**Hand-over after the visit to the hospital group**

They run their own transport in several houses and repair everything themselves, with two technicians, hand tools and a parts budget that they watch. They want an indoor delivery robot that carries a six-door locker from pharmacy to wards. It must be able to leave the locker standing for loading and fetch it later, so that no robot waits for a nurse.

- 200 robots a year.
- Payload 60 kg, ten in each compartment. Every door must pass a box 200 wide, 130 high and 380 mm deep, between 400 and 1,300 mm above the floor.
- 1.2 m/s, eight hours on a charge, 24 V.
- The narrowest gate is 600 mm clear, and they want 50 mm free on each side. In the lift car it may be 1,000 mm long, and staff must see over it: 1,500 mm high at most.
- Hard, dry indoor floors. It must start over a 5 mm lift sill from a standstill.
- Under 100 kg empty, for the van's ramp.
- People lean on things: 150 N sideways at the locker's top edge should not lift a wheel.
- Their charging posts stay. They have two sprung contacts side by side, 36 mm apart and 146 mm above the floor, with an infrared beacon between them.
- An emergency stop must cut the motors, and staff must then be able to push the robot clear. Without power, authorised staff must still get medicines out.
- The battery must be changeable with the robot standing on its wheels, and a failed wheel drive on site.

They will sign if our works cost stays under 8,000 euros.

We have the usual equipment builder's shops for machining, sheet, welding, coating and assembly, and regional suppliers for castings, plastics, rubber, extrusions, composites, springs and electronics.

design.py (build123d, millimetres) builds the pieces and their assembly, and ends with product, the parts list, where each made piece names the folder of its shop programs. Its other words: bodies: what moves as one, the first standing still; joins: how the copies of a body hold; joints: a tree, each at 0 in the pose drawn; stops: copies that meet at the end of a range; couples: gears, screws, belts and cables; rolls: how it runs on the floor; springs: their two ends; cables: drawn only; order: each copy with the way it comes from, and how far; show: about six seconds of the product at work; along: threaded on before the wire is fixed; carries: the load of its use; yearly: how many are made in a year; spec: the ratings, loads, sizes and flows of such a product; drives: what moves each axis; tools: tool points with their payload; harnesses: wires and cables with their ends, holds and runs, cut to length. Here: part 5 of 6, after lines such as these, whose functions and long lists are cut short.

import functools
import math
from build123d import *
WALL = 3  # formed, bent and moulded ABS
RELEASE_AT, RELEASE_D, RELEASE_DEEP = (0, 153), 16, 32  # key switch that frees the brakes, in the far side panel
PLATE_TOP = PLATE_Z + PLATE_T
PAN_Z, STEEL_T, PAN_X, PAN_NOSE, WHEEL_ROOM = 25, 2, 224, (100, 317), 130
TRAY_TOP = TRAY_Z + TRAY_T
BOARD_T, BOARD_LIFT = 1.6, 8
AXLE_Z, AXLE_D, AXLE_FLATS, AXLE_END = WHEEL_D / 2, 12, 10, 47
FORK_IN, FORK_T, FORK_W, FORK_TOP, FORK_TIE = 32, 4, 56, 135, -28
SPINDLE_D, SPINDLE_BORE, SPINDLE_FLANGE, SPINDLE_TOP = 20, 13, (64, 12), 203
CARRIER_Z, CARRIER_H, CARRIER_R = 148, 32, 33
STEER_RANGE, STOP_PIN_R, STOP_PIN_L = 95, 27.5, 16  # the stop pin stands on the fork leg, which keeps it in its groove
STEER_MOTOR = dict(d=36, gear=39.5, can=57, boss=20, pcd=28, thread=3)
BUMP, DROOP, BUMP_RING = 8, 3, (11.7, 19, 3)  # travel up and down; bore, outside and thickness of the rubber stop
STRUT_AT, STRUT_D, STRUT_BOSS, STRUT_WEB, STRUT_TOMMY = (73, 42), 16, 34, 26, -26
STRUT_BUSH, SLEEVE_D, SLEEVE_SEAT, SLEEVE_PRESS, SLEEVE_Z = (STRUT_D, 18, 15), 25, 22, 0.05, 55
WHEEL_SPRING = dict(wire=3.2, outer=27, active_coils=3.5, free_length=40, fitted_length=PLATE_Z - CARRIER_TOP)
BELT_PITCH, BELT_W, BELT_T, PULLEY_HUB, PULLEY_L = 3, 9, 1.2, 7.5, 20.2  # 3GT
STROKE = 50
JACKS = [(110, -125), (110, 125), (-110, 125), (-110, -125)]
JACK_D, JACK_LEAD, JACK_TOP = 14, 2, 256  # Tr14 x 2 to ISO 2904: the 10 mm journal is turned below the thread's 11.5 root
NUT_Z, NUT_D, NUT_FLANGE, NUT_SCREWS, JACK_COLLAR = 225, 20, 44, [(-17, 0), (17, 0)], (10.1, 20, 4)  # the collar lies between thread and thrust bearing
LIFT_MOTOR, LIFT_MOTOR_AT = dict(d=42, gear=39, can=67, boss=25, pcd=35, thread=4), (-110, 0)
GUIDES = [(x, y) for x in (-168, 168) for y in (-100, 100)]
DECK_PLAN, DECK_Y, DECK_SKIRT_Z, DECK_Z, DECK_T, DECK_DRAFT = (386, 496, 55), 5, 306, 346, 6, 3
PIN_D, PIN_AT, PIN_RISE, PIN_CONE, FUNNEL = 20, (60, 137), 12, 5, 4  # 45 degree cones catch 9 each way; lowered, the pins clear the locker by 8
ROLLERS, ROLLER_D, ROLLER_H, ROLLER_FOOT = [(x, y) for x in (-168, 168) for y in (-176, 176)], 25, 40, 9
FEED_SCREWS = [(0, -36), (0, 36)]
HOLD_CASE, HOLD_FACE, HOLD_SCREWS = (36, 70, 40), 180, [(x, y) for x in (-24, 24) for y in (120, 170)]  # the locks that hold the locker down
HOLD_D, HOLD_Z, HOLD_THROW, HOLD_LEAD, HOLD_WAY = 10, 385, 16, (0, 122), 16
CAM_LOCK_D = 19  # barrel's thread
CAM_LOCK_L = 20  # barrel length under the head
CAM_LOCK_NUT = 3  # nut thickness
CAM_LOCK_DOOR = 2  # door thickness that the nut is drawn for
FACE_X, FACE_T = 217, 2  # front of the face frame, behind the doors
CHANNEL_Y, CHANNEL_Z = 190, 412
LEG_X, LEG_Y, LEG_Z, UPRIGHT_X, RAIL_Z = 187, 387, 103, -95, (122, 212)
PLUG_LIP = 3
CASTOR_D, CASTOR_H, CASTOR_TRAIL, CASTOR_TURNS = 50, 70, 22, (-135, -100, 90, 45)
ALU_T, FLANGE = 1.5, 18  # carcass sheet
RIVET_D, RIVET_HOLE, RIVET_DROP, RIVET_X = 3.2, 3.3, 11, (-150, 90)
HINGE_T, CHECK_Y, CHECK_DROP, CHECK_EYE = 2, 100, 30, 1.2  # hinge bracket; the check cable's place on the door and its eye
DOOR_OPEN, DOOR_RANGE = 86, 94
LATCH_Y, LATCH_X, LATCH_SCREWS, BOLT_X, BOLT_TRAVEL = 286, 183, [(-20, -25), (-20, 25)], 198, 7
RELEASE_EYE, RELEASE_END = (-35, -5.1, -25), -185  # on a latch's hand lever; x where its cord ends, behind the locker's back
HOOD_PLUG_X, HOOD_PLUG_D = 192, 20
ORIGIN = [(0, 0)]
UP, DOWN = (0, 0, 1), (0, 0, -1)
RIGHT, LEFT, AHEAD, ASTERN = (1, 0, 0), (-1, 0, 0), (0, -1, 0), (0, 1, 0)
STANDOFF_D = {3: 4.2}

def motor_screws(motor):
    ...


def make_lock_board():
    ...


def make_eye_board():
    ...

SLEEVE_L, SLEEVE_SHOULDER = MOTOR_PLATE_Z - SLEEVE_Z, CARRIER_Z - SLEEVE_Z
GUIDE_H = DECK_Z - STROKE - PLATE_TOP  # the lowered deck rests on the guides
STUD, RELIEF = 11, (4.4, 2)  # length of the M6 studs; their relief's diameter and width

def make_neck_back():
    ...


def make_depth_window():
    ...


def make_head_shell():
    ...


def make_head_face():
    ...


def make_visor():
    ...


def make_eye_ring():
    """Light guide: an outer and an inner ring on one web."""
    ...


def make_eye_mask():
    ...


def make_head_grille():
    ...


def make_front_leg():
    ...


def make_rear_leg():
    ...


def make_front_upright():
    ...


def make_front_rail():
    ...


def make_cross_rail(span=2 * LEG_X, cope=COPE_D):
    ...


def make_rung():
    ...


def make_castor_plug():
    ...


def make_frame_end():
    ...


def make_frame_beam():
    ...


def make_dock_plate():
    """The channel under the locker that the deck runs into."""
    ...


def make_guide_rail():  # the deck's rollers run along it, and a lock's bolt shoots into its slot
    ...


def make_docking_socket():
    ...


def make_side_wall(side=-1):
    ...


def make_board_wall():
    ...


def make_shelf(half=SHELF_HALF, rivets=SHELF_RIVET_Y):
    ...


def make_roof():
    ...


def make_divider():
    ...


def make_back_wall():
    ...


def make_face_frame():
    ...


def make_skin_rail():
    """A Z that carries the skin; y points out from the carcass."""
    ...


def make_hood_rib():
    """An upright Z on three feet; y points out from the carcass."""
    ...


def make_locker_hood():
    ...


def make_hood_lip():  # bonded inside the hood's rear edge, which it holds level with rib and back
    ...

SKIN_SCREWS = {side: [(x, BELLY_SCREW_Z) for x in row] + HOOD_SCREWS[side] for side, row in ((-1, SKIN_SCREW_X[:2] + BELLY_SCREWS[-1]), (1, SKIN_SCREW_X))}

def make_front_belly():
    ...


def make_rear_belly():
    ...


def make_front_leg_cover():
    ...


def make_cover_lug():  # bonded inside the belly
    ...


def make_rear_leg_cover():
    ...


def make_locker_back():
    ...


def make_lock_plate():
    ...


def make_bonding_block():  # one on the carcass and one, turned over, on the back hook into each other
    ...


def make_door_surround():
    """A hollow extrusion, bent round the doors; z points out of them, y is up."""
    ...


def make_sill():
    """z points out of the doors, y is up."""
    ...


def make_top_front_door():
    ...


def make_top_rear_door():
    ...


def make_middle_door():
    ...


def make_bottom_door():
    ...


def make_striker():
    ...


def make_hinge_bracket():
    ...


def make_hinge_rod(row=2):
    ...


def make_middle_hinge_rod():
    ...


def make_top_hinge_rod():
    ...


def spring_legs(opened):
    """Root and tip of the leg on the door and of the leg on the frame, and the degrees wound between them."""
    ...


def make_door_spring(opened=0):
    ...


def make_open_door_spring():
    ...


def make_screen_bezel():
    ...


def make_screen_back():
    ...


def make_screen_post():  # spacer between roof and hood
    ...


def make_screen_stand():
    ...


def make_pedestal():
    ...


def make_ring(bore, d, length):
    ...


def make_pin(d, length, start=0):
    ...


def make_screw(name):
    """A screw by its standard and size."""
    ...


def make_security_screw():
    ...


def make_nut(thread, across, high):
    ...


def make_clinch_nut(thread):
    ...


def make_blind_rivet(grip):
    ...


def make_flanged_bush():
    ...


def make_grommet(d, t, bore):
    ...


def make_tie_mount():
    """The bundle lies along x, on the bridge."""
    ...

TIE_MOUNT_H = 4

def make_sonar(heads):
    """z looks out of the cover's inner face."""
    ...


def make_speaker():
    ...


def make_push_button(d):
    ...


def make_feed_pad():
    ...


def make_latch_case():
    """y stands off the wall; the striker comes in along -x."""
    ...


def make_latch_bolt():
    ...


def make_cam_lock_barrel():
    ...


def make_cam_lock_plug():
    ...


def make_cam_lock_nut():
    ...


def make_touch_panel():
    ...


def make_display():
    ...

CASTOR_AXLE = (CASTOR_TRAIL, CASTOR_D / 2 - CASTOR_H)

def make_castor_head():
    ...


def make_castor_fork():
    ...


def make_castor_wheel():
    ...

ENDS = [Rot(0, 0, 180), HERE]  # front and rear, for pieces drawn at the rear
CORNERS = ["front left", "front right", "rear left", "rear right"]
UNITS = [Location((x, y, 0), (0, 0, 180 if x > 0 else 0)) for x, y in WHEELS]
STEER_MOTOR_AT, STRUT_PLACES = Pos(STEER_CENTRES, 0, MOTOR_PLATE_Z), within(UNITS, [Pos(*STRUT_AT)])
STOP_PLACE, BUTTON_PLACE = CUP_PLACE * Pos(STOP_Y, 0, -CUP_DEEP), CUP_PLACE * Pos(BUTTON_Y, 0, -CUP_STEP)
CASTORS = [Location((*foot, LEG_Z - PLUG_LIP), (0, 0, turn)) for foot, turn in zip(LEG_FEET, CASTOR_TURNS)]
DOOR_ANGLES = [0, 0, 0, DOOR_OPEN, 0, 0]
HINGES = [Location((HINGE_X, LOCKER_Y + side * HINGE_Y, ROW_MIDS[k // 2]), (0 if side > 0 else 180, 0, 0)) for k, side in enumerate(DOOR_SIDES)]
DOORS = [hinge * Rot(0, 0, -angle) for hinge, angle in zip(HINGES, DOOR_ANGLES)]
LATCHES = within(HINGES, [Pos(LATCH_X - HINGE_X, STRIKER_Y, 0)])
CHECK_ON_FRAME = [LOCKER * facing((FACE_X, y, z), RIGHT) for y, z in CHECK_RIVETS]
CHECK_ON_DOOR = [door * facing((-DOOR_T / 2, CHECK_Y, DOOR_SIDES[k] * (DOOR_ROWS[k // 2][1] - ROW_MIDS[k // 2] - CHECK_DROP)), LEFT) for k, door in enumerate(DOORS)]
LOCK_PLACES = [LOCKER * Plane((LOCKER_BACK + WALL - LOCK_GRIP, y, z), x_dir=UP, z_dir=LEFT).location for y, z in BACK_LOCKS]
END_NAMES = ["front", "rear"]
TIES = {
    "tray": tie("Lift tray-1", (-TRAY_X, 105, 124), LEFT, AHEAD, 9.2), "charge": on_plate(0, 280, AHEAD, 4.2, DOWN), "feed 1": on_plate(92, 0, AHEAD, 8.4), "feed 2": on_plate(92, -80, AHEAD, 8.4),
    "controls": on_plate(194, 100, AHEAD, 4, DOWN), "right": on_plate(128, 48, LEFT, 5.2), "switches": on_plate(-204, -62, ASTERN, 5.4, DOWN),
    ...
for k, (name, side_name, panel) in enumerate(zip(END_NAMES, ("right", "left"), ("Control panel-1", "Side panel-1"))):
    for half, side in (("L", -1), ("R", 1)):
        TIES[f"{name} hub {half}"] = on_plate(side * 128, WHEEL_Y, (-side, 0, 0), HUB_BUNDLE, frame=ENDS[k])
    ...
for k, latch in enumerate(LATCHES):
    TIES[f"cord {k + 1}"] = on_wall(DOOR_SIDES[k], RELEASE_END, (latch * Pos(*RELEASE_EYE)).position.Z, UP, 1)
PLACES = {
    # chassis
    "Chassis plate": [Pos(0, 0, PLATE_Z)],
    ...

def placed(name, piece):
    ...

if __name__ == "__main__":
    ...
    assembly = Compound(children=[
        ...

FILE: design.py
        *placed("Depth window", make_depth_window()),  # Depth window
        *placed("Neck sonar", make_sonar(2)),  # Neck sonar
        *placed("Neck screw", make_screw("TAPPING 2.9x9.5")),  # Neck screw
        *placed("Neck back", make_neck_back()),  # Neck back
        *placed("Neck back post", make_ring(3, STANDOFF_D[3], 20)),  # Neck back post
        *placed("Neck back screw", make_screw("ISO7380 M3x10")),  # Neck back screw
        *placed("Head shell", make_head_shell()),  # Head shell
        *placed("Head face", make_head_face()),  # Head face
        *placed("Head face screw", make_screw("TAPPING 2.9x9.5")),  # Head face screw
        *placed("Head screw", make_screw("TAPPING 2.9x9.5")),  # Head screw
        *placed("Head grille", make_head_grille()),  # Head grille
        *placed("Speaker", make_speaker()),  # Speaker
        *placed("Head button", make_push_button(12)),  # Head button
        *placed("Head button nut", make_nut(12, 14, 2)),  # Head button nut
        *placed("Eye board", make_eye_board()),  # Eye board
        *placed("Eye board screw", make_screw("TAPPING 2.9x9.5")),  # Eye board screw
        *placed("Visor", make_visor()),  # Visor
        *placed("Eye ring", make_eye_ring()),  # Eye ring
        *placed("Eye mask", make_eye_mask()),  # Eye mask
        *placed("Frame end", make_frame_end()),  # Frame end
        *placed("Frame beam", make_frame_beam()),  # Frame beam
        *placed("Dock plate", make_dock_plate()),  # Dock plate
        *placed("Front leg", make_front_leg()),  # Front leg
        *placed("Front upright", make_front_upright()),  # Front upright
        *placed("Front rail", make_front_rail()),  # Front rail
        *placed("Rung", make_rung()),  # Rung
        *placed("Rear leg", make_rear_leg()),  # Rear leg
        *placed("Cross rail", make_cross_rail()),  # Cross rail
        *placed("Castor plug", make_castor_plug()),  # Castor plug
        *placed("Castor head", make_castor_head()),  # Castor head
        *placed("Castor fork", make_castor_fork()),  # Castor fork
        *placed("Castor wheel", make_castor_wheel()),  # Castor wheel
        *placed("Docking socket", make_docking_socket()),  # Docking socket
        *placed("Socket screw", make_screw("TAPPING 2.9x9.5")),  # Socket screw
        *placed("Feed pad", make_feed_pad()),  # Feed pad
        *placed("Feed pad screw", make_screw("ISO7380 M4x8")),  # Feed pad screw
        *placed("Guide rail", make_guide_rail()),  # Guide rail
        *placed("Guide rail nut", make_clinch_nut(4)),  # Guide rail nut
        *placed("Guide rail screw", make_screw("ISO7380 M4x8")),  # Guide rail screw
        *placed("Side wall", make_side_wall()),  # Side wall
        *placed("Board wall", make_board_wall()),  # Board wall
        *placed("Wall nut", make_clinch_nut(6)),  # Wall nut
        *placed("Carcass bolt", make_screw("ISO7380 M6x8")),  # Carcass bolt
        *placed("Divider", make_divider()),  # Divider
        *placed("Shelf", make_shelf()),  # Shelf
        *placed("Roof", make_roof()),  # Roof
        *placed("Back wall", make_back_wall()),  # Back wall
        *placed("Face frame", make_face_frame()),  # Face frame
        *placed("Skin rail", make_skin_rail()),  # Skin rail
        *placed("Skin nut", make_clinch_nut(3)),  # Skin nut
        *placed("Divider rivet", make_blind_rivet(3 * ALU_T)),  # Divider rivet
        *placed("Roof rivet", make_blind_rivet(2 * ALU_T)),  # Roof rivet
        *placed("Side rivet", make_blind_rivet(2 * ALU_T)),  # Side rivet
        *placed("Back rivet", make_blind_rivet(2 * ALU_T)),  # Back rivet
        *placed("Face rivet", make_blind_rivet(ALU_T + FACE_T)),  # Face rivet
        *placed("Rail rivet", make_blind_rivet(2 * ALU_T)),  # Rail rivet
        *placed("Hood rib", make_hood_rib()),  # Hood rib
        *placed("Rib rivet", make_blind_rivet(2 * ALU_T)),  # Rib rivet
        *placed("Grommet", make_grommet(20, ALU_T, 15)),  # Grommet
        *placed("Lock board post", make_ring(3, STANDOFF_D[3], 8)),  # Lock board post
        *placed("Lock board", make_lock_board()),  # Lock board
        *placed("Lock board screw", make_screw("ISO7380 M3x6")),  # Lock board screw
        *placed("Screen post", make_screen_post()),  # Screen post
        *placed("Locker hood", make_locker_hood()),  # Locker hood
        *placed("Hood lip", make_hood_lip()),  # Hood lip
        *placed("Hood plug", make_grommet(HOOD_PLUG_D, WALL + 1.2, 0)),  # Hood plug
        *placed("Front belly", make_front_belly()),  # Front belly
        *placed("Rear belly", make_rear_belly()),  # Rear belly
        *placed("Front leg cover", make_front_leg_cover()),  # Front leg cover
        *placed("Cover lug", make_cover_lug()),  # Cover lug
        *placed("Leg cover screw", make_screw("TAPPING 2.9x9.5")),  # Leg cover screw
        *placed("Rear leg cover", make_rear_leg_cover()),  # Rear leg cover
        *placed("Skin screw", make_screw("ISO7380 M3x6")),  # Skin screw
        *placed("Hood screw", make_security_screw()),  # Hood screw
        *placed("Locker back", make_locker_back()),  # Locker back
        *placed("Bonding block", make_bonding_block()),  # Bonding block
        *placed("Back screw", make_screw("TAPPING 2.9x9.5")),  # Back screw
        *placed("Lock plate", make_lock_plate()),  # Lock plate
        *placed("Cam lock barrel", make_cam_lock_barrel()),  # Cam lock barrel
        *placed("Cam lock plug", make_cam_lock_plug()),  # Cam lock plug
        *placed("Cam lock nut", make_cam_lock_nut()),  # Cam lock nut
        *placed("Door surround", make_door_surround()),  # Door surround
        *placed("Sill", make_sill()),  # Sill
        *placed("Sill screw", make_screw("TAPPING 2.9x9.5")),  # Sill screw
        *placed("Top front door", make_top_front_door()),  # Top front door
        *placed("Top rear door", make_top_rear_door()),  # Top rear door
        *placed("Middle door", make_middle_door()),  # Middle door
        *placed("Bottom door", make_bottom_door()),  # Bottom door
        *placed("Hinge bush", make_flanged_bush()),  # Hinge bush
        *placed("Striker", make_striker()),  # Striker
        *placed("Striker screw", make_screw("TAPPING 2.9x9.5")),  # Striker screw
        *placed("Hinge bracket", make_hinge_bracket()),  # Hinge bracket
        *placed("Hinge rivet", make_blind_rivet(HINGE_T + FACE_T)),  # Hinge rivet
        *placed("Hinge rod", make_hinge_rod()),  # Hinge rod
        *placed("Middle hinge rod", make_middle_hinge_rod()),  # Middle hinge rod
        *placed("Top hinge rod", make_top_hinge_rod()),  # Top hinge rod
        *placed("Door spring", make_door_spring()),  # Door spring
        *placed("Open door spring", make_open_door_spring()),  # Open door spring
        *placed("Door buffer", make_pin(8, 3, -3)),  # Door buffer
        *placed("Check eye", make_ring(RIVET_HOLE, 8, CHECK_EYE)),  # Check eye
        *placed("Check screw", make_screw("TAPPING 2.9x9.5")),  # Check screw
        *placed("Check rivet", make_blind_rivet(ALU_T + FACE_T + CHECK_EYE)),  # Check rivet
        *placed("Latch case", make_latch_case()),  # Latch case
        *placed("Latch bolt", make_latch_bolt()),  # Latch bolt
        *placed("Latch screw", make_screw("ISO7380 M4x8")),  # Latch screw
        *placed("Screen stand", make_screen_stand()),  # Screen stand
        *placed("Stand nut", make_clinch_nut(4)),  # Stand nut
        *placed("Stand screw", make_screw("ISO7380 M4x8")),  # Stand screw
        *placed("Pedestal", make_pedestal()),  # Pedestal
        *placed("Screen back", make_screen_back()),  # Screen back
        *placed("Screen bezel", make_screen_bezel()),  # Screen bezel
        *placed("Bezel screw", make_screw("TAPPING 2.9x9.5")),  # Bezel screw
        *placed("Stand foot screw", make_screw("ISO7380 M4x35")),  # Stand foot screw
        *placed("Touch panel", make_touch_panel()),  # Touch panel
        *placed("Display", make_display()),  # Display
        *placed("Tie mount", make_tie_mount()),  # Tie mount
    ])

# ================================================================ product
PITCH = {3: 0.5, 4: 0.7, 5: 0.8, 6: 1, 10: 1.5}
ALU, SHEET_ALU, STEEL, STAINLESS = "aluminium 6061-T6", "aluminium 5052-H32", "mild steel S235", "stainless steel 303"
STRONG_STEEL, SHAFT_STEEL = "structural steel S355", "steel C45"
SPRING_STEEL = "spring steel", "blackened spring steel"
WHITE, PALE, GREY, BLACK, SMOKED = "#f3f2f0 paint", "#dcdcda paint", "#8b8884 paint", "black paint", "#0f1110 plastic"
HUB_UNIT = "brushless hub servo motor 5 inch with tyre, 24 V 100 W, 200 rpm, 2.5 N m (6 peak), encoder, Hall sensors, spring brake"
STEERING_UNIT = "planetary gear motor 36 mm, 24 V, 60 rpm, 3 N m, encoder"
LIFT_UNIT = "planetary gear motor 42 mm, 24 V, 200 rpm, 1.5 N m, encoder"
JACK_UNIT = "lead screw Tr14 x 2, rolled, one end turned to 10, with bronze flange nut"
THRUST_UNIT = "axial ball bearing 51100, 10 x 24 x 9"
STOP_UNIT = "emergency stop button 22 mm, 30 mm head, twist release, 2 NC"
CASTOR_UNIT = "swivel castor, stem or bolt hole 50 x 18, M10 x 15, 40 kg"
LATCH_UNIT = "solenoid locker latch 12 V 1 A pulse, sprung bolt, status switch, hand lever with pull cord, with leads"
HOLD_UNIT = "solenoid bolt lock 24 V 0.4 A, locked without power, 10 mm bolt, 16 mm throw, holds 1000 N, bolt switch, with lead"
PANEL_UNIT = "touch panel computer 10.1 inch, 1280 x 800, 12 V 10 W"
LOCK_UNIT = "cam lock 19 x 20, cam 35, 2 keys, keyed alike"
SONAR_PAIR = "ultrasonic range sensor, two heads, 5 V, with lead"
# The locker's rails stand 45 to 90 from the skirt's heads, so these listen only from 150 on
SKIRT_PAIR = "ultrasonic range sensor, two heads, 5 V, near echoes blanked to 150 mm, with lead"
SMALL_CIRCLIP = "shaft circlip DIN 471 8 x 0.8, groove 7.6 x 0.9"


def made(folder, material, finish, **more):
    return {"folder": folder, "material": material, "finish": finish, **more}


def bought(name, material, finish, grams, **more):
    return {"bought": name, "material": material, "finish": finish, "grams": grams, **more}


def thread(male, d, start, end, pitch=None):
    return {"male": male, "d": d, "pitch": pitch or PITCH[d], "from": start, "to": end}


def tapped(d, spots, start, end):
    return [thread(False, d, (x, y, start), (x, y, end)) for x, y in spots]


def hub_thread(bore):
    return [thread(False, 4, (bore / 2, 0, PULLEY_HUB / 2), (bore / 2 + 6, 0, PULLEY_HUB / 2))]


def every(*names):
    """All copies of these pieces."""
    return [f"{name}-{k + 1}" for name in names for k in range(len(PLACES[name]))]


def share(k, of, *names):
    """The copies that belong to the k-th of several like sub-assemblies."""
    return [copy for name in names for copy in every(name)[k * len(PLACES[name]) // of:(k + 1) * len(PLACES[name]) // of]]


def place_of(copy):
    name, _, number = copy.rpartition("-")
    return PLACES[name][int(number) - 1]


def spot(place, *point):
    return [round(v, 3) for v in (place * Pos(*point or (0, 0, 0))).position]


def heading(place, way=UP):
    return [round(v, 5) + 0 for v in (place * Pos(*way)).position - place.position]


RIVET = bought("blind rivet 3.2 x 6, dome, aluminium, grip 1.5 to 3.5", "aluminium", "aluminium", 0.3, set=True)
LONG_RIVET = bought("blind rivet 3.2 x 8, dome, aluminium, grip 3.5 to 5", "aluminium", "aluminium", 0.4, set=True)
PIECES = {
    # chassis
    "Chassis plate": made("chassis_plate", ALU, "aluminium"),
    "Plate grommet": bought("push-in cable grommet, 26 mm hole, 22 bore, 6 mm panel", "rubber", "black rubber", 2.5),
    "Floor pan": made("floor_pan", STEEL, BLACK),
    "Bulkhead": made("bulkhead", STEEL, BLACK),
    "Bulkhead nut": {"bought": "CLINCH M6"},
    "Pan nut": {"bought": "CLINCH M4"},
    "Frame screw": {"bought": "ISO10642 M6x12"},
    "Battery": bought("LiFePO4 battery pack 25.6 V 30 Ah with protection (BMS), thermistor and XT60 socket", "ABS", "#27457a plastic", 6900),
    "Battery strap": made("battery_strap", STEEL, BLACK),
    "Strap foam": made("strap_foam", "foam", "black foam"),
    "Strap nut": {"bought": "CLINCH M4"},
    "Strap screw": {"bought": "ISO7380 M4x6"},
    "Battery stop": made("battery_stop", STEEL, BLACK),
    "Battery stop screw": {"bought": "ISO7380 M4x6"},
    "Fuse block": bought("blade fuse block 32 V, three ways on one feed, push-in terminals to 6 mm2, with 30 A, 5 A and 7.5 A fuses", "PA66", "black plastic", 70),
    "Fuse block screw": {"bought": "ISO7380 M4x8"},
    # wheel units
    "Wheel carrier": made("wheel_carrier", ALU, "aluminium"),
    "Carrier bush": made("carrier_bush", "acetal (POM)", "white plastic"),
    "Steering bearing outer": {"bought": "BEARING 6004"},
    "Steering bearing inner": {"bought": "BEARING 6004"},
    "Carrier circlip": bought("bore circlip DIN 472 42 x 1.75, groove 44.5 x 1.85", *SPRING_STEEL, 5.4),
    "Bearing spacer": made("bearing_spacer", SHAFT_STEEL, "blackened steel"),
    "Steering spindle": made("steering_spindle", SHAFT_STEEL, "blackened steel"),
    "Steering stop pin": {"bought": f"ISO2338 4x{STOP_PIN_L}"},
    "Spindle circlip": bought("shaft circlip DIN 471 20 x 1.2, groove 19 x 1.3", *SPRING_STEEL, 1.3),
    "Motor plate": made("motor_plate", STEEL, "zinc steel"),
    "Motor plate screw": {"bought": "ISO7380 M5x12"},
    "Steering motor": bought(STEERING_UNIT, "zinc steel", "zinc steel", 227),

    "Steering gearbox": bought(STEERING_UNIT, "steel", "steel", 182, threads=tapped(3, motor_screws(STEER_MOTOR), 0, -7)),
    "Steering motor shaft": bought(STEERING_UNIT, "steel C45", "steel", 11),
    "Steering motor screw": {"bought": "ISO7380 M3x10"},
    "Steering pinion": bought("timing pulley 3GT, 30 teeth, 9 mm belt, bore 8", "aluminium 6061", "aluminium", 24, threads=hub_thread(8)),
    "Steering pulley": bought("timing pulley 3GT, 60 teeth, 9 mm belt, bore 20", "aluminium 6061", "aluminium", 85, threads=hub_thread(SPINDLE_D)),
    "Steering set screw": {"bought": "ISO4026 M4x6"},
    "Steering belt": bought("timing belt 3GT, round-tooth 3 mm, 9 wide, endless, 318 long, 106 teeth", "rubber", "black rubber", 6, flexible=True),
    "Fork leg": made("fork_leg", STEEL, "zinc steel"),
    "Fork screw": {"bought": "ISO7380 M5x12"},
    "Hub stator": bought(HUB_UNIT, "steel", "steel", 950, threads=[thread(True, AXLE_D, (side * FORK_IN, 0, 0), (side * AXLE_END, 0, 0), 1.25) for side in (-1, 1)]),
    "Hub rotor": bought(HUB_UNIT, "aluminium", "aluminium", 650),
    "Hub tyre": bought(HUB_UNIT, "rubber", "dark grey rubber", 200),
    "Axle nut": {"bought": "ISO4032 M12x1.25"},
    "Wheel spring": made("wheel_spring", "spring steel", "blackened steel"),
    "Wheel post": made("wheel_post", SHAFT_STEEL, "blackened steel"),
    "Bump ring": made("bump_ring", "rubber NR", "black rubber"),
    "Post circlip": bought("shaft circlip DIN 471 12 x 1, groove 11.5 x 1.1", *SPRING_STEEL, 0.5),
    "Wheel post screw": {"bought": "ISO10642 M6x16"},
    "Strut sleeve": made("strut_sleeve", STRONG_STEEL, "blackened steel"),
    "Strut bush": bought("wrapped composite bush 16 x 18 x 15", "mild steel strip with sintered bronze and PTFE lining", "tin-plated steel", 6),
    "Strut": made("strut", STAINLESS, "stainless steel"),
    "Strut screw": {"bought": "ISO10642 M6x16"},
    "Strut foot": made("strut_foot", STEEL, "zinc steel"),
    "Strut end screw": {"bought": "ISO7380 M6x12"},
    "Strut foot washer": {"bought": "ISO7089 M4"},
    "Strut foot screw": {"bought": "ISO7380 M4x8"},
    # lift
    "Lift tray": made("lift_tray", STEEL, "zinc steel"),
    "Tray nut": {"bought": "CLINCH M6"},
    "Tray screw": {"bought": "ISO7380 M6x10"},
    "Bearing block": made("bearing_block", ALU, "aluminium"),
    "Block nut": {"bought": "CLINCH M4"},
    "Block screw": {"bought": "ISO4762 M4x10"},
    "Jack bearing outer": {"bought": "BEARING 6000"},
    "Jack bearing inner": {"bought": "BEARING 6000"},
    "Thrust bearing lower": bought(THRUST_UNIT, "bearing steel 100Cr6", "steel", 12.4),
    "Thrust bearing upper": bought(THRUST_UNIT, "bearing steel 100Cr6", "steel", 7.6),
    "Jack collar": made("jack_collar", SHAFT_STEEL, "blackened steel"),
    "Lead screw": bought(JACK_UNIT, "stainless steel 304", "stainless steel", 120),
    "Lead nut": bought(JACK_UNIT, "bronze", "bronze", 120, threads=tapped(4, NUT_SCREWS, 5, -3)),
    "Jack circlip": bought("shaft circlip DIN 471 10 x 1, groove 9.6 x 1.1", *SPRING_STEEL, 0.4),
    "Jack pulley": bought("timing pulley 3GT, 30 teeth, 9 mm belt, bore 10", "aluminium 6061", "aluminium", 24, threads=hub_thread(10)),
    "Lift motor": bought(LIFT_UNIT, "zinc steel", "zinc steel", 380),
    "Lift gearbox": bought(LIFT_UNIT, "steel", "steel", 260, threads=tapped(4, motor_screws(LIFT_MOTOR), 0, -7)),
    "Lift motor shaft": bought(LIFT_UNIT, "steel C45", "steel", 11),
    "Lift motor screw": {"bought": "ISO7380 M4x8"},
    "Lift pinion": bought("timing pulley 3GT, 24 teeth, 9 mm belt, bore 8", "aluminium 6061", "aluminium", 16, threads=hub_thread(8)),
    "Lift set screw": {"bought": "ISO4026 M4x6"},
    "Idler stud": made("idler_stud", STAINLESS, "stainless steel", threads=[thread(True, 6, (0, 0, RELIEF[1]), (0, 0, STUD))]),
    "Idler nut": {"bought": "ISO4032 M6"},
    "Idler outer": {"bought": "BEARING 608"},
    "Idler inner": {"bought": "BEARING 608"},
    "Idler circlip": bought(SMALL_CIRCLIP, *SPRING_STEEL, 0.2),
    "Lift belt": bought("timing belt 3GT, round-tooth 3 mm, 9 wide, endless, 1125 long, 375 teeth", "rubber", "black rubber", 22, flexible=True),
    "Lift column": made("lift_column", ALU, "aluminium"),
    "Column screw": {"bought": "ISO4762 M4x12"},
    "Guide housing": made("guide_housing", ALU, "aluminium"),
    "Guide bush": bought("sintered bronze bush 12 x 16 x 12", "sintered bronze", "bronze", 7),
    "Guide screw": {"bought": "ISO4762 M4x10"},
    "Guide post": made("guide_post", STAINLESS, "stainless steel"),
    "Sensor bracket": made("sensor_bracket", STEEL, "zinc steel"),
    "Sensor bracket screw": {"bought": "ISO7380 M4x8"},
    "End switch": bought("inductive proximity switch, flat 30 x 12 x 7, 12 V NPN, 4 mm", "PBT", "dark grey plastic", 20),
    "End switch screw": {"bought": "ISO7380 M3x10"},
    # deck
    "Deck plate": made("deck_plate", ALU, "aluminium", threads=tapped(6, ROLLERS, DECK_T, 0)),
    "Deck grommet": bought("push-in cable grommet, 16 mm hole, 12 bore, 6 mm panel", "rubber", "black rubber", 1.4),
    "Deck washer": {"bought": "ISO7089 M6"},
    "Deck screw": {"bought": "ISO7380 M6x20"},
    "Deck cover": made("deck_cover", "ABS", "#1b1c1c plastic"),
    "Deck lid": made("deck_lid", "ABS", "#1b1c1c plastic"),
    "Deck lid screw": {"bought": "ISO7380 M4x8"},
    "Saddle": made("saddle", STEEL, BLACK),
    "Saddle pad": made("saddle_pad", "rubber NR", "black rubber"),
    "Saddle screw": {"bought": "ISO7380 M4x12"},
    "Docking pin": made("docking_pin", STAINLESS, "stainless steel", threads=[thread(True, 6, (0, 0, -RELIEF[1]), (0, 0, -STUD))]),
    "Pin nut": {"bought": "ISO4032 M6"},
    "Roller post": made("roller_post", SHAFT_STEEL, "zinc steel", threads=[thread(True, 6, (0, 0, -RELIEF[1]), (0, 0, -STUD))]),
    "Guide roller": made("guide_roller", "acetal (POM)", "black plastic"),
    "Roller circlip": bought(SMALL_CIRCLIP, *SPRING_STEEL, 0.2),
    "Feed block": bought("spring contact block, 5 poles (one a short pilot that makes last), 24 V 5 A, 5 mm travel, with leads", "PA6", "#4a4870 plastic", 70),
    "Feed block screw": {"bought": "ISO7380 M4x10"},
    "Deck lock": bought(HOLD_UNIT, "zinc steel", BLACK, 290),
    "Deck bolt": bought(HOLD_UNIT, "stainless steel 304", "stainless steel", 29),
    "Deck lock screw": {"bought": "ISO7380 M4x12"},
    # electronics of the base
    "Board post": bought("male-female hexagon standoff M3 x 8 + 6, 5.5 across flats, brass", "brass", "brass", 1.8, threads=[thread(True, 3, (0, 0, 0), (0, 0, -6)), *tapped(3, ORIGIN, BOARD_LIFT, 2)]),
    "Power board": made("power_board", "FR4", "green"),
    "Drive board": made("drive_board", "FR4", "green"),
    "Board screw": {"bought": "ISO7380 M3x6"},
    "Computer": bought("fanless navigation computer 12 V 20 W (its USB loads included) with Wi-Fi, CAN and inertial sensor", "aluminium", "black anodised aluminium", 650),
    "Computer screw": {"bought": "ISO7380 M4x8"},
    "Lidar": bought("2D lidar, 20 m, 5 V 2 W, with lead", "PC", "black plastic", 115),
    "Lidar screw": {"bought": "ISO7380 M3x12"},
    "Light strip": bought("blue LED tape 12 V 7 W, self-adhesive", "silicone", "#8fc4ff plastic", 35),
    # covers of the base
    "Skirt end": made("skirt_end", "ABS", WHITE),
    "Skirt bracket": made("skirt_bracket", STRONG_STEEL, "zinc steel"),
    "Skirt screw": {"bought": "ISO7380 M4x8"},
    "Panel stay": made("panel_stay", STRONG_STEEL, "zinc steel"),
    "Stay screw": {"bought": "ISO7380 M4x8"},
    "Corner guard": made("corner_guard", "rubber EPDM", "#9c9a9c rubber"),
    "Corner guard mirrored": made("corner_guard_mirrored", "rubber EPDM", "#9c9a9c rubber"),
    "Skirt sonar": bought(SKIRT_PAIR, "ABS", "black plastic", 18),
    "Docking window": made("docking_window", "acrylic", "#c4c2c0 plastic"),
    "Range sensor": bought("infrared time-of-flight range sensor, 5 V, serial, with lead", "ABS", "black plastic", 8),
    "Contact holder": made("contact_holder", "PA12", "black plastic"),
    "Homing receiver": bought("infrared receiver for a charger's homing beacon, two channels, 5 V, with lead", "ABS", "black plastic", 6),
    "Charging contact": made("charging_contact", "brass C360", "nickel", threads=[thread(True, 4, (0, 0, -3), (0, 0, -17))]),
    "Contact nut": {"bought": "ISO4032 M4"},
    "Terminal nut": {"bought": "ISO4032 M4"},
    "Control panel": made("control_panel", "ABS", WHITE),
    "Side panel": made("side_panel", "ABS", WHITE),
    "Panel screw": {"bought": "ISO7380 M3x6"},
    "Side sonar": bought("ultrasonic range sensor, one head, 5 V, with lead", "ABS", "dark grey plastic", 10),
    "Service plate": made("service_plate", "acrylic", SMOKED),
    "Service cover": made("service_cover", "ABS", WHITE),
    "Button cup": made("button_cup", "PA12", WHITE),
    "Stop body": bought(STOP_UNIT, "PA6", "black plastic", 14, threads=[thread(True, 22, (0, 0, -13), (0, 0, -0.5), 1.5)]),
    "Stop head": bought(STOP_UNIT, "PA6", "#d8341c plastic", 9),
    "Stop nut": bought(STOP_UNIT, "PA6", "grey plastic", 4, threads=[thread(False, 22, (0, 0, -8), (0, 0, -2), 1.5)]),
    "Stop contacts": bought(STOP_UNIT, "PA6", "grey plastic", 28),
    "Power button": bought("metal push button 16 mm, momentary, 24 V 2 A", "stainless steel 304", "stainless steel", 14, threads=[thread(True, 16, (0, 0, 0), (0, 0, -18), 1)]),
    "Power button nut": bought("panel nut M16 x 1", "brass", "nickel", 3, threads=[thread(False, 16, (0, 0, 0), (0, 0, 3), 1)]),
    "Release switch": bought("key switch 16 mm, 1 NO and 1 NC, 30 V 3 A", "zinc steel", "chrome", 22, threads=[thread(True, RELEASE_D, (0, 0, 0), (0, 0, -RELEASE_DEEP), 1)]),
    "Release switch nut": bought("panel nut M16 x 1", "brass", "nickel", 3, threads=[thread(False, RELEASE_D, (0, 0, 0), (0, 0, 3), 1)]),
    "Skirt panel": made("skirt_panel", "ABS", WHITE),
    "Battery hatch": made("battery_hatch", "ABS", WHITE),
    "Hatch screw": {"bought": "ISO7380 M4x8"},
    "Waist cover": made("waist_cover", "ABS", "#d9dadc paint"),
    "Bumper switch": bought("self-adhesive contact ribbon 30 x 1, 1060 long, closes at 10 N, with end resistor and lead", "rubber", "black rubber", 42),
    "Bumper": made("bumper", "rubber EPDM", "black rubber"),
    "Light wall": made("light_wall", "acrylic", "#4f82d8 plastic"),
    "Light wall screw": {"bought": "ISO7380 M3x10"},
    "Top cover": made("top_cover", "ABS", WHITE),
    "Cover trim": bought("self-adhesive EPDM edging 3 x 3, from the roll", "rubber", "dark grey rubber", 22),
    "Top window": made("top_window", "acrylic", SMOKED),
    "Cover bracket": made("cover_bracket", STEEL, BLACK),
    "Cover screw": {"bought": "ISO7380 M4x8"},
    # neck and head
    "Neck foot": made("neck_foot", STRONG_STEEL, BLACK),
    "Neck sole": made("neck_sole", STRONG_STEEL, BLACK),
    "Neck spine": made("neck_spine", STRONG_STEEL, BLACK),
    "Neck cheek": made("neck_cheek", STRONG_STEEL, BLACK),
    "Neck dowel": {"bought": "ISO2338 5x12"},
    "Neck foot screw": {"bought": "ISO4762 M6x12"},
    "Wide camera": bought("wide-angle USB camera module 5 V 1 W, with lead", "ABS", "black plastic", 35),
    "Depth camera": bought("USB depth camera 5 V 2 W, with lead", "aluminium", "aluminium", 72),
    "Stereo camera": bought("USB stereo camera bar 5 V 2 W, with lead", "aluminium", "#0c1418 plastic", 130),
    "Camera nut": {"bought": "CLINCH M3"},
    "Camera screw": {"bought": "ISO7380 M3x20"},
    "Neck shell": made("neck_shell", "ABS", WHITE),
    "Camera window": made("camera_window", "acrylic", SMOKED),
    "Depth window": made("depth_window", "acrylic", SMOKED),
    "Neck sonar": bought(SONAR_PAIR, "ABS", "black plastic", 18),
    "Neck screw": {"bought": "TAPPING 2.9x9.5"},
    "Neck back": made("neck_back", "ABS", WHITE),
    "Neck back post": {"bought": "STANDOFF M3x20"},
    "Neck back screw": {"bought": "ISO7380 M3x10"},
    "Head shell": made("head_shell", "ABS", WHITE),
    "Head face": made("head_face", "ABS", WHITE),
    "Head face screw": {"bought": "TAPPING 2.9x9.5"},
    "Head screw": {"bought": "TAPPING 2.9x9.5"},
    "Head grille": made("head_grille", "acrylic", "#55524e plastic"),
    "Speaker": bought("boxed speaker 44 x 22, 8 ohm 3 W, with leads", "ABS", "black plastic", 14),
    "Head button": bought("metal push button 12 mm, momentary, 24 V 2 A", "stainless steel 304", "stainless steel", 8, threads=[thread(True, 12, (0, 0, 0), (0, 0, -18), 1)]),
    "Head button nut": bought("panel nut M12 x 1", "brass", "nickel", 1, threads=[thread(False, 12, (0, 0, 0), (0, 0, 2), 1)]),
    "Eye board": made("eye_board", "FR4", "green"),
    "Eye board screw": {"bought": "TAPPING 2.9x9.5"},
    "Visor": made("visor", "acrylic", SMOKED),
    "Eye ring": made("eye_ring", "acrylic", "#bfe4f7 plastic"),
    "Eye mask": made("eye_mask", "acrylic", "#17435e plastic"),
    # locker frame
    "Frame end": made("frame_end", STEEL, WHITE),
    "Frame beam": made("frame_beam", STEEL, WHITE),
    "Dock plate": made("dock_plate", STEEL, WHITE),
    "Front leg": made("front_leg", STEEL, WHITE),
    "Front upright": made("front_upright", STEEL, WHITE),
    "Front rail": made("front_rail", STEEL, WHITE),
    "Rung": made("rung", STEEL, WHITE),
    "Rear leg": made("rear_leg", STEEL, WHITE),
    "Cross rail": made("cross_rail", STEEL, WHITE),
    "Castor plug": made("castor_plug", STEEL, WHITE),
    "Castor head": bought(CASTOR_UNIT, "zinc steel", "chrome", 37, threads=[thread(True, 10, (0, 0, 0), (0, 0, 15))]),
    "Castor fork": bought(CASTOR_UNIT, "zinc steel", "chrome", 57),
    "Castor wheel": bought(CASTOR_UNIT, "rubber", "#4a4642 rubber", 32),
    "Docking socket": made("docking_socket", "acetal (POM)", "black plastic"),
    "Socket screw": {"bought": "TAPPING 2.9x9.5"},
    "Feed pad": bought("contact pad block, 5 poles, 24 V 5 A, with leads and brass inserts", "PA6", "black plastic", 40, threads=tapped(4, FEED_SCREWS, STEEL_T, STEEL_T + 6)),
    "Feed pad screw": {"bought": "ISO7380 M4x8"},
    "Guide rail": made("guide_rail", STEEL, BLACK),
    "Guide rail nut": {"bought": "CLINCH M4"},
    "Guide rail screw": {"bought": "ISO7380 M4x8"},
    # carcass
    "Side wall": made("side_wall", SHEET_ALU, PALE),
    "Board wall": made("board_wall", SHEET_ALU, PALE),
    "Wall nut": {"bought": "CLINCH M6"},
    "Carcass bolt": {"bought": "ISO7380 M6x8"},
    "Divider": made("divider", SHEET_ALU, PALE),
    "Shelf": made("shelf", SHEET_ALU, PALE),
    "Roof": made("roof", SHEET_ALU, PALE),
    "Back wall": made("back_wall", SHEET_ALU, PALE),
    "Face frame": made("face_frame", SHEET_ALU, "#77787a paint"),
    "Skin rail": made("skin_rail", SHEET_ALU, "aluminium"),
    "Skin nut": {"bought": "CLINCH M3"},
    "Divider rivet": LONG_RIVET,
    "Roof rivet": RIVET,
    "Side rivet": RIVET,
    "Back rivet": RIVET,
    "Face rivet": RIVET,
    "Rail rivet": RIVET,
    "Hood rib": made("hood_rib", SHEET_ALU, "aluminium"),
    "Rib rivet": RIVET,
    "Grommet": bought("push-in cable grommet, 20 mm hole, 15 bore, 1.5 mm panel", "rubber", "black rubber", 1.5),
    "Lock board post": {"bought": "STANDOFF M3x8"},
    "Lock board": made("lock_board", "FR4", "green"),
    "Lock board screw": {"bought": "ISO7380 M3x6"},
    "Screen post": made("screen_post", ALU, "aluminium"),
    # locker skin
    "Locker hood": made("locker_hood", "ABS", WHITE),
    "Hood lip": made("hood_lip", "ABS", "white plastic"),
    "Hood plug": bought("push-in rubber cap, 20 mm hole, 4 mm panel", "rubber", "#a9a7a4 rubber", 3.5),
    "Front belly": made("front_belly", "ABS", WHITE),
    "Rear belly": made("rear_belly", "ABS", WHITE),
    "Front leg cover": made("front_leg_cover", "ABS", WHITE),
    "Cover lug": made("cover_lug", "ABS", "white plastic"),
    "Leg cover screw": {"bought": "TAPPING 2.9x9.5"},
    "Rear leg cover": made("rear_leg_cover", "ABS", WHITE),
    "Skin screw": {"bought": "ISO7380 M3x6"},
    "Hood screw": bought("security screw M3 x 6, button head, hexagon socket with pin", "stainless steel 304", "stainless steel", 0.5, threads=[thread(True, 3, (0, 0, 0), (0, 0, -6))]),
    "Locker back": made("locker_back", "ABS", WHITE),
    "Bonding block": made("bonding_block", "ABS", "white plastic"),
    "Back screw": {"bought": "TAPPING 2.9x9.5"},
    "Lock plate": made("lock_plate", "stainless steel 304", "stainless steel"),
    "Cam lock barrel": bought(LOCK_UNIT, "zinc die-cast", "chrome", 20.8, threads=[thread(True, CAM_LOCK_D, (0, 0, 0), (0, 0, -CAM_LOCK_L), 1)]),
    "Cam lock plug": bought(LOCK_UNIT, "zinc die-cast, with a zinc steel cam", "zinc steel", 25.5),
    "Cam lock nut": bought(LOCK_UNIT, "zinc steel", "zinc steel", 3.2, threads=[thread(False, CAM_LOCK_D, (0, 0, -CAM_LOCK_DOOR), (0, 0, -CAM_LOCK_DOOR - CAM_LOCK_NUT), 1)]),
    "Door surround": made("door_surround", "aluminium 6063-T6", WHITE),
    "Sill": made("sill", "ABS", GREY),
    "Sill screw": {"bought": "TAPPING 2.9x9.5"},
    # doors
    "Top front door": made("top_front_door", "ABS", WHITE),
    "Top rear door": made("top_rear_door", "ABS", WHITE),
    "Middle door": made("middle_door", "ABS", WHITE),
    "Bottom door": made("bottom_door", "ABS", WHITE),
    "Hinge bush": bought("flanged acetal bush 4 x 5.5 x 6", "acetal (POM)", "white plastic", 0.2),
    "Striker": made("striker", STEEL, "zinc steel"),
    "Striker screw": {"bought": "TAPPING 2.9x9.5"},
    "Hinge bracket": made("hinge_bracket", "stainless steel 304", "stainless steel"),
    "Hinge rivet": LONG_RIVET,
    "Hinge rod": made("hinge_rod", "stainless steel 304", "stainless steel"),
    "Middle hinge rod": made("middle_hinge_rod", "stainless steel 304", "stainless steel"),
    "Top hinge rod": made("top_hinge_rod", "stainless steel 304", "stainless steel"),
    "Door spring": made("door_spring", "spring steel", "steel"),
    "Open door spring": made("open_door_spring", "spring steel", "steel"),
    "Door buffer": {"bought": "FOOT 8x3"},
    "Check eye": bought("swaged eye of a door check cable, 1.5 mm coated stainless wire rope, 233 between eyes", "stainless steel 304", "stainless steel", 0.4),
    "Check screw": {"bought": "TAPPING 2.9x9.5"},
    "Check rivet": LONG_RIVET,
    "Latch case": bought(LATCH_UNIT, "zinc steel", "zinc steel", 130, threads=[thread(False, 4, (x, -7, z), (x, 7, z)) for x, z in LATCH_SCREWS]),
    "Latch bolt": bought(LATCH_UNIT, "steel", "steel", 4),
    "Latch screw": {"bought": "ISO7380 M4x8"},
    # screen
    "Screen stand": made("screen_stand", STRONG_STEEL, "zinc steel"),
    "Stand nut": {"bought": "CLINCH M4"},
    "Stand screw": {"bought": "ISO7380 M4x8"},
    "Pedestal": made("pedestal", "ABS", WHITE),
    "Screen back": made("screen_back", "ABS", WHITE),
    "Screen bezel": made("screen_bezel", "ABS", GREY),
    "Bezel screw": {"bought": "TAPPING 2.9x9.5"},
    "Stand foot screw": {"bought": "ISO7380 M4x35"},
    "Touch panel": bought(PANEL_UNIT, "glass", "#121315 plastic", 560),
    "Display": bought(PANEL_UNIT, "LCD", "#7d7c8c plastic", 60),
    # wiring
    "Tie mount": bought("self-adhesive cable tie mount 13 x 13", "PA6", "white plastic", 0.3),
}

# ---------------------------------------------------------------- bodies, joints and drives
LOCKER_PIECES = list(PLACES)[list(PLACES).index("Frame end"):-1]
DOOR_COPIES = every("Top front door", "Top rear door", "Middle door", "Bottom door")
DOOR_SPRINGS = every("Door spring")[:3] + every("Open door spring") + every("Door spring")[3:]
BODIES = {"base": ["Chassis plate-1"]}
JOINTS, STOPS, COUPLES, SPRINGS, DRIVES, CHECK_CABLES, RELEASE_CORDS = [], [], [], [], [], [], []


def joint(name, kind, on, copies, place, axis=UP, body=None, **more):
    BODIES[body or name] = copies
    JOINTS.append({"name": name, "type": kind, "on": on, "moves": body or name, "at": spot(place), "axis": axis, **more})


# The track is the widest that steers inside the skirt, so the controller keeps to 0.5 m/s2, and to 0.3 m/s sideways.
# The locker's rails are bare and stand ahead of the bumpers: with it on, the lidars' stop field is measured from them, and a touch shows in the wheels' current and the inertial sensor.
for k, corner in enumerate(CORNERS):
    n, unit, carrier, steer, wheel = k + 1, UNITS[k], f"{corner} suspension", f"{corner} steering", f"{corner} wheel"
    joint(carrier, "slide", "base", share(k, 4, "Wheel carrier", "Carrier bush", "Steering bearing outer", "Carrier circlip", "Motor plate", "Motor plate screw", "Steering motor", "Steering gearbox",
                                          "Steering motor screw", "Steering belt", "Strut sleeve", "Strut bush"), unit * Pos(*STRUT_AT, SLEEVE_Z + SLEEVE_L / 2), range=[-DROOP, BUMP])  # it droops into a dip in the floor
    joint(steer, "hinge", carrier, share(k, 4, "Steering spindle", "Steering bearing inner", "Bearing spacer", "Steering stop pin", "Spindle circlip", "Steering pulley", "Fork leg", "Fork screw", "Hub stator", "Axle nut")
          + [f"Steering set screw-{2 * n - 1}"], unit * Pos(0, 0, CARRIER_Z + CARRIER_H / 2), range=[-STEER_RANGE, STEER_RANGE])
    joint(f"{steer} motor", "hinge", carrier, share(k, 4, "Steering motor shaft", "Steering pinion") + [f"Steering set screw-{2 * n}"], unit * STEER_MOTOR_AT)
    joint(wheel, "hinge", steer, share(k, 4, "Hub rotor", "Hub tyre"), unit * Pos(0, 0, AXLE_Z), RIGHT)
    COUPLES.append({"follows": f"{steer} motor", "drive": steer, "between": share(k, 4, "Steering pinion", "Steering pulley"), "belt": f"Steering belt-{n}"})
    STOPS += [{"joint": carrier, "at": BUMP, "between": [f"Wheel carrier-{n}", f"Bump ring-{2 * n}"]}, {"joint": carrier, "at": -DROOP, "between": [f"Carrier bush-{2 * n}", f"Post circlip-{2 * n}"]}]
    SPRINGS += [{"copy": copy, "from": [carrier, spot(place_of(copy))], "to": ["base", spot(place_of(copy), 0, 0, WHEEL_SPRING["fitted_length"])]} for copy in share(k, 4, "Wheel spring")]
    DRIVES += [{"joint": steer, "by": share(k, 4, "Steering gearbox", "Steering motor shaft"), "rated": 5.5, "peak": 9, "speed": 150},  # finds its zero against the stop pin
               {"joint": wheel, "by": share(k, 4, "Hub stator", "Hub rotor"), "rated": 2.5, "peak": 6, "speed": 1090, "brake": True}]  # 1.2 m/s

joint("lift", "slide", "base", every("Deck plate", "Deck grommet", "Deck washer", "Deck screw", "Deck cover", "Deck lid", "Deck lid screw", "Lead nut", "Lift column", "Column screw", "Guide post", "Saddle", "Saddle pad", "Saddle screw", "Docking pin", "Pin nut",
                                     "Roller post", "Roller circlip", "Feed block", "Feed block screw", "Deck lock", "Deck lock screw"), Pos(*GUIDES[0], PLATE_TOP + GUIDE_H / 2), body="deck", range=[-STROKE, 0])
STOPS += [{"joint": "lift", "at": 0, "between": ["Guide post-1", "Chassis plate-1"]}, {"joint": "lift", "at": -STROKE, "between": ["Deck plate-1", "Guide housing-1"]}]
DRIVES.append({"joint": "lift", "by": ["Lift gearbox-1", "Lift motor shaft-1"], "rated": 1600, "peak": 2500, "speed": 5.3})  # the screws lock themselves; the encoder counts the last millimetres from each switch
for k, at in enumerate(JACKS):
    joint(f"jack {k + 1}", "hinge", "base", share(k, 4, "Lead screw", "Jack bearing inner", "Thrust bearing upper", "Jack collar", "Jack circlip", "Jack pulley") + [f"Lift set screw-{k + 1}"], Pos(*at, TRAY_TOP + 4))
    COUPLES.append({"follows": f"jack {k + 1}", "drive": "lift", "ratio": -360 / JACK_LEAD, "between": share(k, 4, "Lead screw", "Lead nut"), "unit": True})
    joint(f"guide roller {k + 1}", "hinge", "deck", share(k, 4, "Guide roller"), PLACES["Guide roller"][k])
joint("lift motor", "hinge", "base", ["Lift motor shaft-1", "Lift pinion-1", "Lift set screw-5"], PLACES["Lift motor"][0])
COUPLES.append({"follows": "lift motor", "drive": "jack 3", "between": ["Lift pinion-1", "Jack pulley-3"], "belt": "Lift belt-1"})
for k, copy in enumerate(every("Idler outer")):
    joint(f"idler {k + 1}", "hinge", "base", [copy], place_of(copy))
    COUPLES.append({"follows": f"idler {k + 1}", "drive": "jack 3", "between": [copy, "Jack pulley-3"], "belt": "Lift belt-1", "crossed": True})
joint("stop button", "slide", "base", ["Stop head-1"], STOP_PLACE * Pos(0, 0, 10), LEFT, range=[0, 5], holds_by=["Stop head-1", "Stop body-1"])

CASTOR_LIFT = LEG_Z - PLUG_LIP - CASTOR_H  # the castors land after so much of the stroke; then the deck sinks away from the locker
DECK_LOCKS = [f"{name} deck lock" for name in END_NAMES]
for k, name in enumerate(DECK_LOCKS):
    joint(name, "slide", "deck", share(k, 2, "Deck bolt"), ENDS[k] * Pos(0, HOLD_FACE - HOLD_THROW, HOLD_Z), heading(ENDS[k], AHEAD), range=[0, HOLD_THROW])
    DRIVES.append({"joint": name, "by": share(k, 2, "Deck lock", "Deck bolt"), "rated": 8, "peak": 12, "speed": 100})
# The docking pins guide the first millimetres; beyond them the locker stands free and the base drives out sideways between the rails
joint("locker seat", "slide", "deck", [], Pos(*PIN_AT, CHANNEL_Z + 10), body="locker", range=[0, STROKE - CASTOR_LIFT], lifts_off=True, after=dict.fromkeys(DECK_LOCKS, HOLD_THROW))
STOPS.append({"joint": "locker seat", "at": 0, "between": ["Dock plate-1", "Saddle pad-1"]})
for k, castor in enumerate(CASTORS):
    joint(f"castor {k + 1} swivel", "hinge", "locker", share(k, 4, "Castor fork"), castor)
    joint(f"castor {k + 1} wheel", "hinge", f"castor {k + 1} swivel", share(k, 4, "Castor wheel"), castor * Pos(CASTOR_AXLE[0], 0, CASTOR_AXLE[1]), heading(castor, ASTERN))
for k, (hinge, opened) in enumerate(zip(HINGES, DOOR_ANGLES)):
    door, latch, ((_, on_door), (_, on_frame)) = f"door {k + 1}", f"latch {k + 1}", spring_legs(opened)[0]
    joint(latch, "slide", "locker", share(k, 6, "Latch bolt"), LATCHES[k] * Pos(BOLT_X - LATCH_X, 0, 10), heading(hinge), range=[0, BOLT_TRAVEL])
    joint(door, "hinge", "locker", [DOOR_COPIES[k], f"Check eye-{k + 1}", *share(k, 6, "Hinge bush", "Striker", "Striker screw", "Check screw")], hinge, heading(hinge, DOWN), range=[-opened, DOOR_RANGE - opened],
          after={latch: BOLT_TRAVEL})  # the solenoid only frees the door; on closing, the striker lifts the bolt by its slope
    CHECK_CABLES.append({"d": 1.5, "finish": "stainless steel", "through": [
        ["locker", spot(Pos(*heading(hinge, (0, -4, 0))) * CHECK_ON_FRAME[k], 0, 0, 0.8), heading(hinge, AHEAD)],
        [door, spot(Pos(*heading(DOORS[k], (0, 4, 0))) * CHECK_ON_DOOR[k], 0, 0, 0.8), heading(DOORS[k], AHEAD)]]})
    eye = spot(LATCHES[k], *RELEASE_EYE)  # with the locker's back unlocked and off, a pull on the cord opens the door without power
    RELEASE_CORDS.append({"d": 1, "finish": "stainless steel", "through": [["locker", eye, LEFT], ["locker", [RELEASE_END, *eye[1:]], LEFT]]})
    # The check cable is taut at 92 degrees and takes a hand's force before the door meets the bracket that is named as its stop
    STOPS += [{"joint": door, "at": -opened, "between": [DOOR_COPIES[k], f"Door buffer-{k + 1}"]}, {"joint": door, "at": DOOR_RANGE - opened, "between": [DOOR_COPIES[k], f"Hinge bracket-{k + 1}"]}]
    SPRINGS.append({"copy": DOOR_SPRINGS[k], "from": ["locker", spot(hinge, *on_frame)], "to": [door, spot(hinge, *on_door)]})
    DRIVES.append({"joint": latch, "by": share(k, 6, "Latch case", "Latch bolt"), "rated": 8, "peak": 12, "speed": 100})
for k, lock in enumerate(LOCK_PLACES):
    joint(f"back lock {k + 1}", "hinge", "locker", share(k, 2, "Cam lock plug"), lock, heading(lock), range=[0, 90], holds_by=share(k, 2, "Cam lock plug", "Cam lock barrel"))
MOVING = {copy for copies in BODIES.values() for copy in copies}
BODIES["locker"] += [copy for copy in every(*LOCKER_PIECES) if copy not in MOVING]
TIE_HOSTS = [host for host, _, _ in TIES.values()]
for copies in BODIES.values():
    copies += [mount for mount, host in zip(every("Tie mount"), TIE_HOSTS) if host in copies]


# ---------------------------------------------------------------- joins
def joined(how, name, host):
    """Each copy of a piece to the copy of its host that it sits on."""
    copies, hosts = every(name), every(host) if isinstance(host, str) else host
    return [[copy, hosts[k * len(hosts) // len(copies)], how] for k, copy in enumerate(copies)]


# Machine screws, studs, set screws and nuts are set with medium threadlocker; next to ABS and acrylic they have a nylon patch.
NUT_RAILS = [f"Skin rail-{2 + side}" for side, screws in SKIN_SCREWS.items() for _ in screws]
# Self-clinching nuts and posts lock into the sheet as they are pressed
PRESSED = [("Bulkhead nut", "Bulkhead"), ("Pan nut", "Floor pan"), ("Strap nut", "Battery strap"), ("Tray nut", "Lift tray"), ("Block nut", "Lift tray"), ("Wall nut", ["Side wall-1", "Board wall-1"]),
           ("Camera nut", "Neck spine"), ("Skin nut", NUT_RAILS), ("Stand nut", "Screen stand"), ("Guide rail nut", "Dock plate"), ("Neck dowel", "Chassis plate"), ("Bump ring", "Wheel post"),
           ("Lock board post", "Board wall"), ("Neck back post", "Neck spine"), ("Carrier bush", "Wheel carrier"), ("Guide bush", "Guide housing"), ("Hinge bush", DOOR_COPIES),
           ("Steering bearing outer", "Wheel carrier"), ("Steering bearing inner", "Steering spindle"), ("Steering stop pin", "Steering spindle"), ("Jack bearing outer", "Bearing block"),
           ("Jack bearing inner", "Lead screw"), ("Thrust bearing upper", "Lead screw"), ("Idler inner", "Idler stud"), ("Strut sleeve", "Wheel carrier"), ("Strut bush", "Strut sleeve")]
BONDED = [("Strap foam", "Battery strap"), ("Saddle pad", "Saddle"), ("Light strip", "Light wall"), ("Skirt bracket", "Skirt end"), ("Corner guard", "Skirt end"), ("Corner guard mirrored", "Skirt end"),
          ("Skirt sonar", "Skirt end"), ("Docking window", ["Skirt end-1"]), ("Contact holder", ["Skirt end-2"]), ("Side sonar", ["Control panel-1", "Side panel-1"]), ("Button cup", "Control panel"),
          ("Range sensor", "Docking window"), ("Homing receiver", "Contact holder"), ("Bumper switch", "Waist cover"), ("Bumper", "Bumper switch"), ("Cover trim", "Top cover"),
          ("Top window", "Top cover"), ("Cover bracket", "Top cover"), ("Camera window", "Neck shell"), ("Depth window", "Neck shell"), ("Neck sonar", "Neck shell"),
          ("Head grille", "Head shell"), ("Speaker", "Head shell"), ("Visor", "Head face"), ("Eye ring", "Visor"), ("Eye mask", "Eye ring"), ("Bonding block", ["Back wall-1", "Locker back-1"]),
          ("Hood lip", "Locker hood"), ("Cover lug", "Front belly"), ("Service plate", "Control panel"), ("Service cover", "Service plate"),
          ("Screen post", "Roof"), ("Door surround", "Face frame"), ("Door buffer", "Face frame"), ("Touch panel", "Screen bezel"), ("Display", "Touch panel"), ("Pedestal", "Screen back"), ("Tie mount", TIE_HOSTS)]
# Circlips are sprung into their grooves with pliers
SNAPPED = [("Carrier circlip", "Wheel carrier"), ("Spindle circlip", "Steering spindle"), ("Post circlip", "Wheel post"), ("Jack circlip", "Lead screw"), ("Idler circlip", "Idler stud"),
           ("Roller circlip", "Roller post")]
WELDED = [("Bulkhead", "Floor pan"),  # spot welds; all others MIG
          ("Neck foot", "Neck sole"), ("Neck cheek", "Neck sole"), ("Neck spine", "Neck foot"), ("Neck cheek", "Neck foot"), ("Neck cheek", "Neck spine"),
          ("Frame beam", ["Frame end-1"]), ("Frame beam", ["Frame end-2"]), ("Frame beam", "Dock plate"), ("Front leg", ["Frame end-1"]), ("Front upright", ["Frame end-1"]),
          ("Rear leg", ["Frame end-2"]), ("Front rail", "Front leg"), ("Front upright", "Front rail"), ("Rung", "Front leg"), ("Rung", "Front upright"),
          ("Cross rail", ["Front leg-1", "Rear leg-1", "Rear leg-1"]), ("Cross rail", ["Front rail-1", "Rear leg-2", "Rear leg-2"]), ("Castor plug", every("Front leg", "Front rail", "Rear leg"))]
JOINS = [join for how, pairs in (("press", PRESSED), ("glue", BONDED), ("snap", SNAPPED), ("weld", WELDED)) for pair in pairs for join in joined(how, *pair)]

# ---------------------------------------------------------------- wiring
# The three fuses at the battery (30, 5 and 7.5 A) are behind its hatch, and the two 20 A drive fuses under the deck's lid; all smaller ones reset themselves.
# Battery 25.6 V -> 30 A fuse -> two 40 A relays with precharge -> motor rail VM: a 20 A fuse and two contacts to each drive board, 2.7 A at most to the lift's bridge.
# A hub motor takes 4.2 A rated and 10 A at its peak, a drive board 11 A rated; four peaks make 40 A, which the main fuse bears for far longer than the half second of a start.
# 30 A fuse -> 1.85 A fuse -> two more relays -> brake rail VB. The stop button's two contacts feed the coils of all four relays and clear a latch, which only the power button sets again.
# The key switch opens that loop and feeds VB directly, so that a stopped or switched-off robot can be pushed.
# Battery -> 5 A fuse -> power switch (the power button, on and off) -> 12 V 3 A (computer; 1.1 A fuse to the lights, 0.5 A to relays and end switches),
# 5 V 3 A (controller, speaker; 0.5 A fuse to sonars and encoder), 24 V (1.1 A fuses to drive logic and to the deck locks, 1.85 A to the locker).
# The deck's contacts are dead and off the bus until the locker earths their pilot pole and the controller, with the lift up, allows it; the feed then ramps up at 1 A, and a relay joins CAN.
# Charging contacts -> diode -> 7.5 A fuse -> battery; the controller reads their voltage. All boards, the computer and the screen share one CAN bus.
# Drive board: J2, J3 hub motors' phases; J10, J11 their spring brakes, Hall sensors and encoders; J4, J5 steering motors and encoders; J6, J7 sonars; J8 docking sensor; J9 bumper.
# Power board: J5 lift motor; J6 end switches; J7 light band; J8, J10, J12 sonars; J9 stop and power buttons; J11 head; J15, J16 deck locks; J17 key switch; J18 fuse block. Lidars and cameras: USB of the computer.
# Lock board, fed through the deck's spring contacts (Feed block presses on Feed pad while the locker is carried): 12 V 3 A; J2 screen; J3 to J8 latches with their switches.
HARNESSES = []
TIED = {name: {"tie": f"Tie mount-{k + 1}", "at": spot(place, 0, 0, TIE_MOUNT_H + bundle / 2), "along": heading(place, RIGHT)} for k, (name, (_, place, bundle)) in enumerate(TIES.items())}
COLOURS = ["red", "black", "yellow", "green", "blue", "white", "brown", "orange", "grey", "violet", "pink", "green"]
BUS_NETS = "GND CANH CANL"
CABLE_D = {(2, "AWG28"): 2.5, (3, "AWG28"): 2.7, (4, "AWG28"): 2.9, (4, "AWG26"): 3.3, (4, "AWG24"): 3.8, (5, "AWG26"): 3.6, (6, "AWG24"): 4.4, (6, "AWG22"): 5}  # by cores and size, over the PUR jacket


def end(copy, by, at, out, row=None, **more):
    """A harness end, given in the coordinates of its piece."""
    place = place_of(copy)
    return {"on": copy, "by": by, "at": spot(place, *at), "out": heading(place, out), **({"row": heading(place, row)} if row else {}), **more}


def sockets(board, *refs, **more):
    return {ref: {"board": board, "ref": ref, "keyed": "labelled, and cut to reach its own socket", **more} for ref in refs}


def wires(a, b, nets, size, amps=0.1, first=(1, 1)):
    """Pin for pin from end a to end b."""
    nets = nets.split() if isinstance(nets, str) else nets
    return [[net, f"{a}.{first[0] + k}", f"{b}.{first[1] + k}", f"{size} {COLOURS[first[1] + k - 1]}", amps] for k, net in enumerate(nets)]


def cable(a, b, nets, size="AWG26", amps=0.1, first=(1, 1), kind="cable"):
    """A jacketed cable, pin for pin; its first two cores carry the current."""
    nets = nets.split() if isinstance(nets, str) else nets
    return {"kind": f"{len(nets)}x{size} {kind}", "d": CABLE_D[len(nets), size], "from": a, "to": b,
            "cores": [[net, str(first[0] + k), str(first[1] + k), COLOURS[k], amps if k < 2 else 0.1] for k, net in enumerate(nets)]}
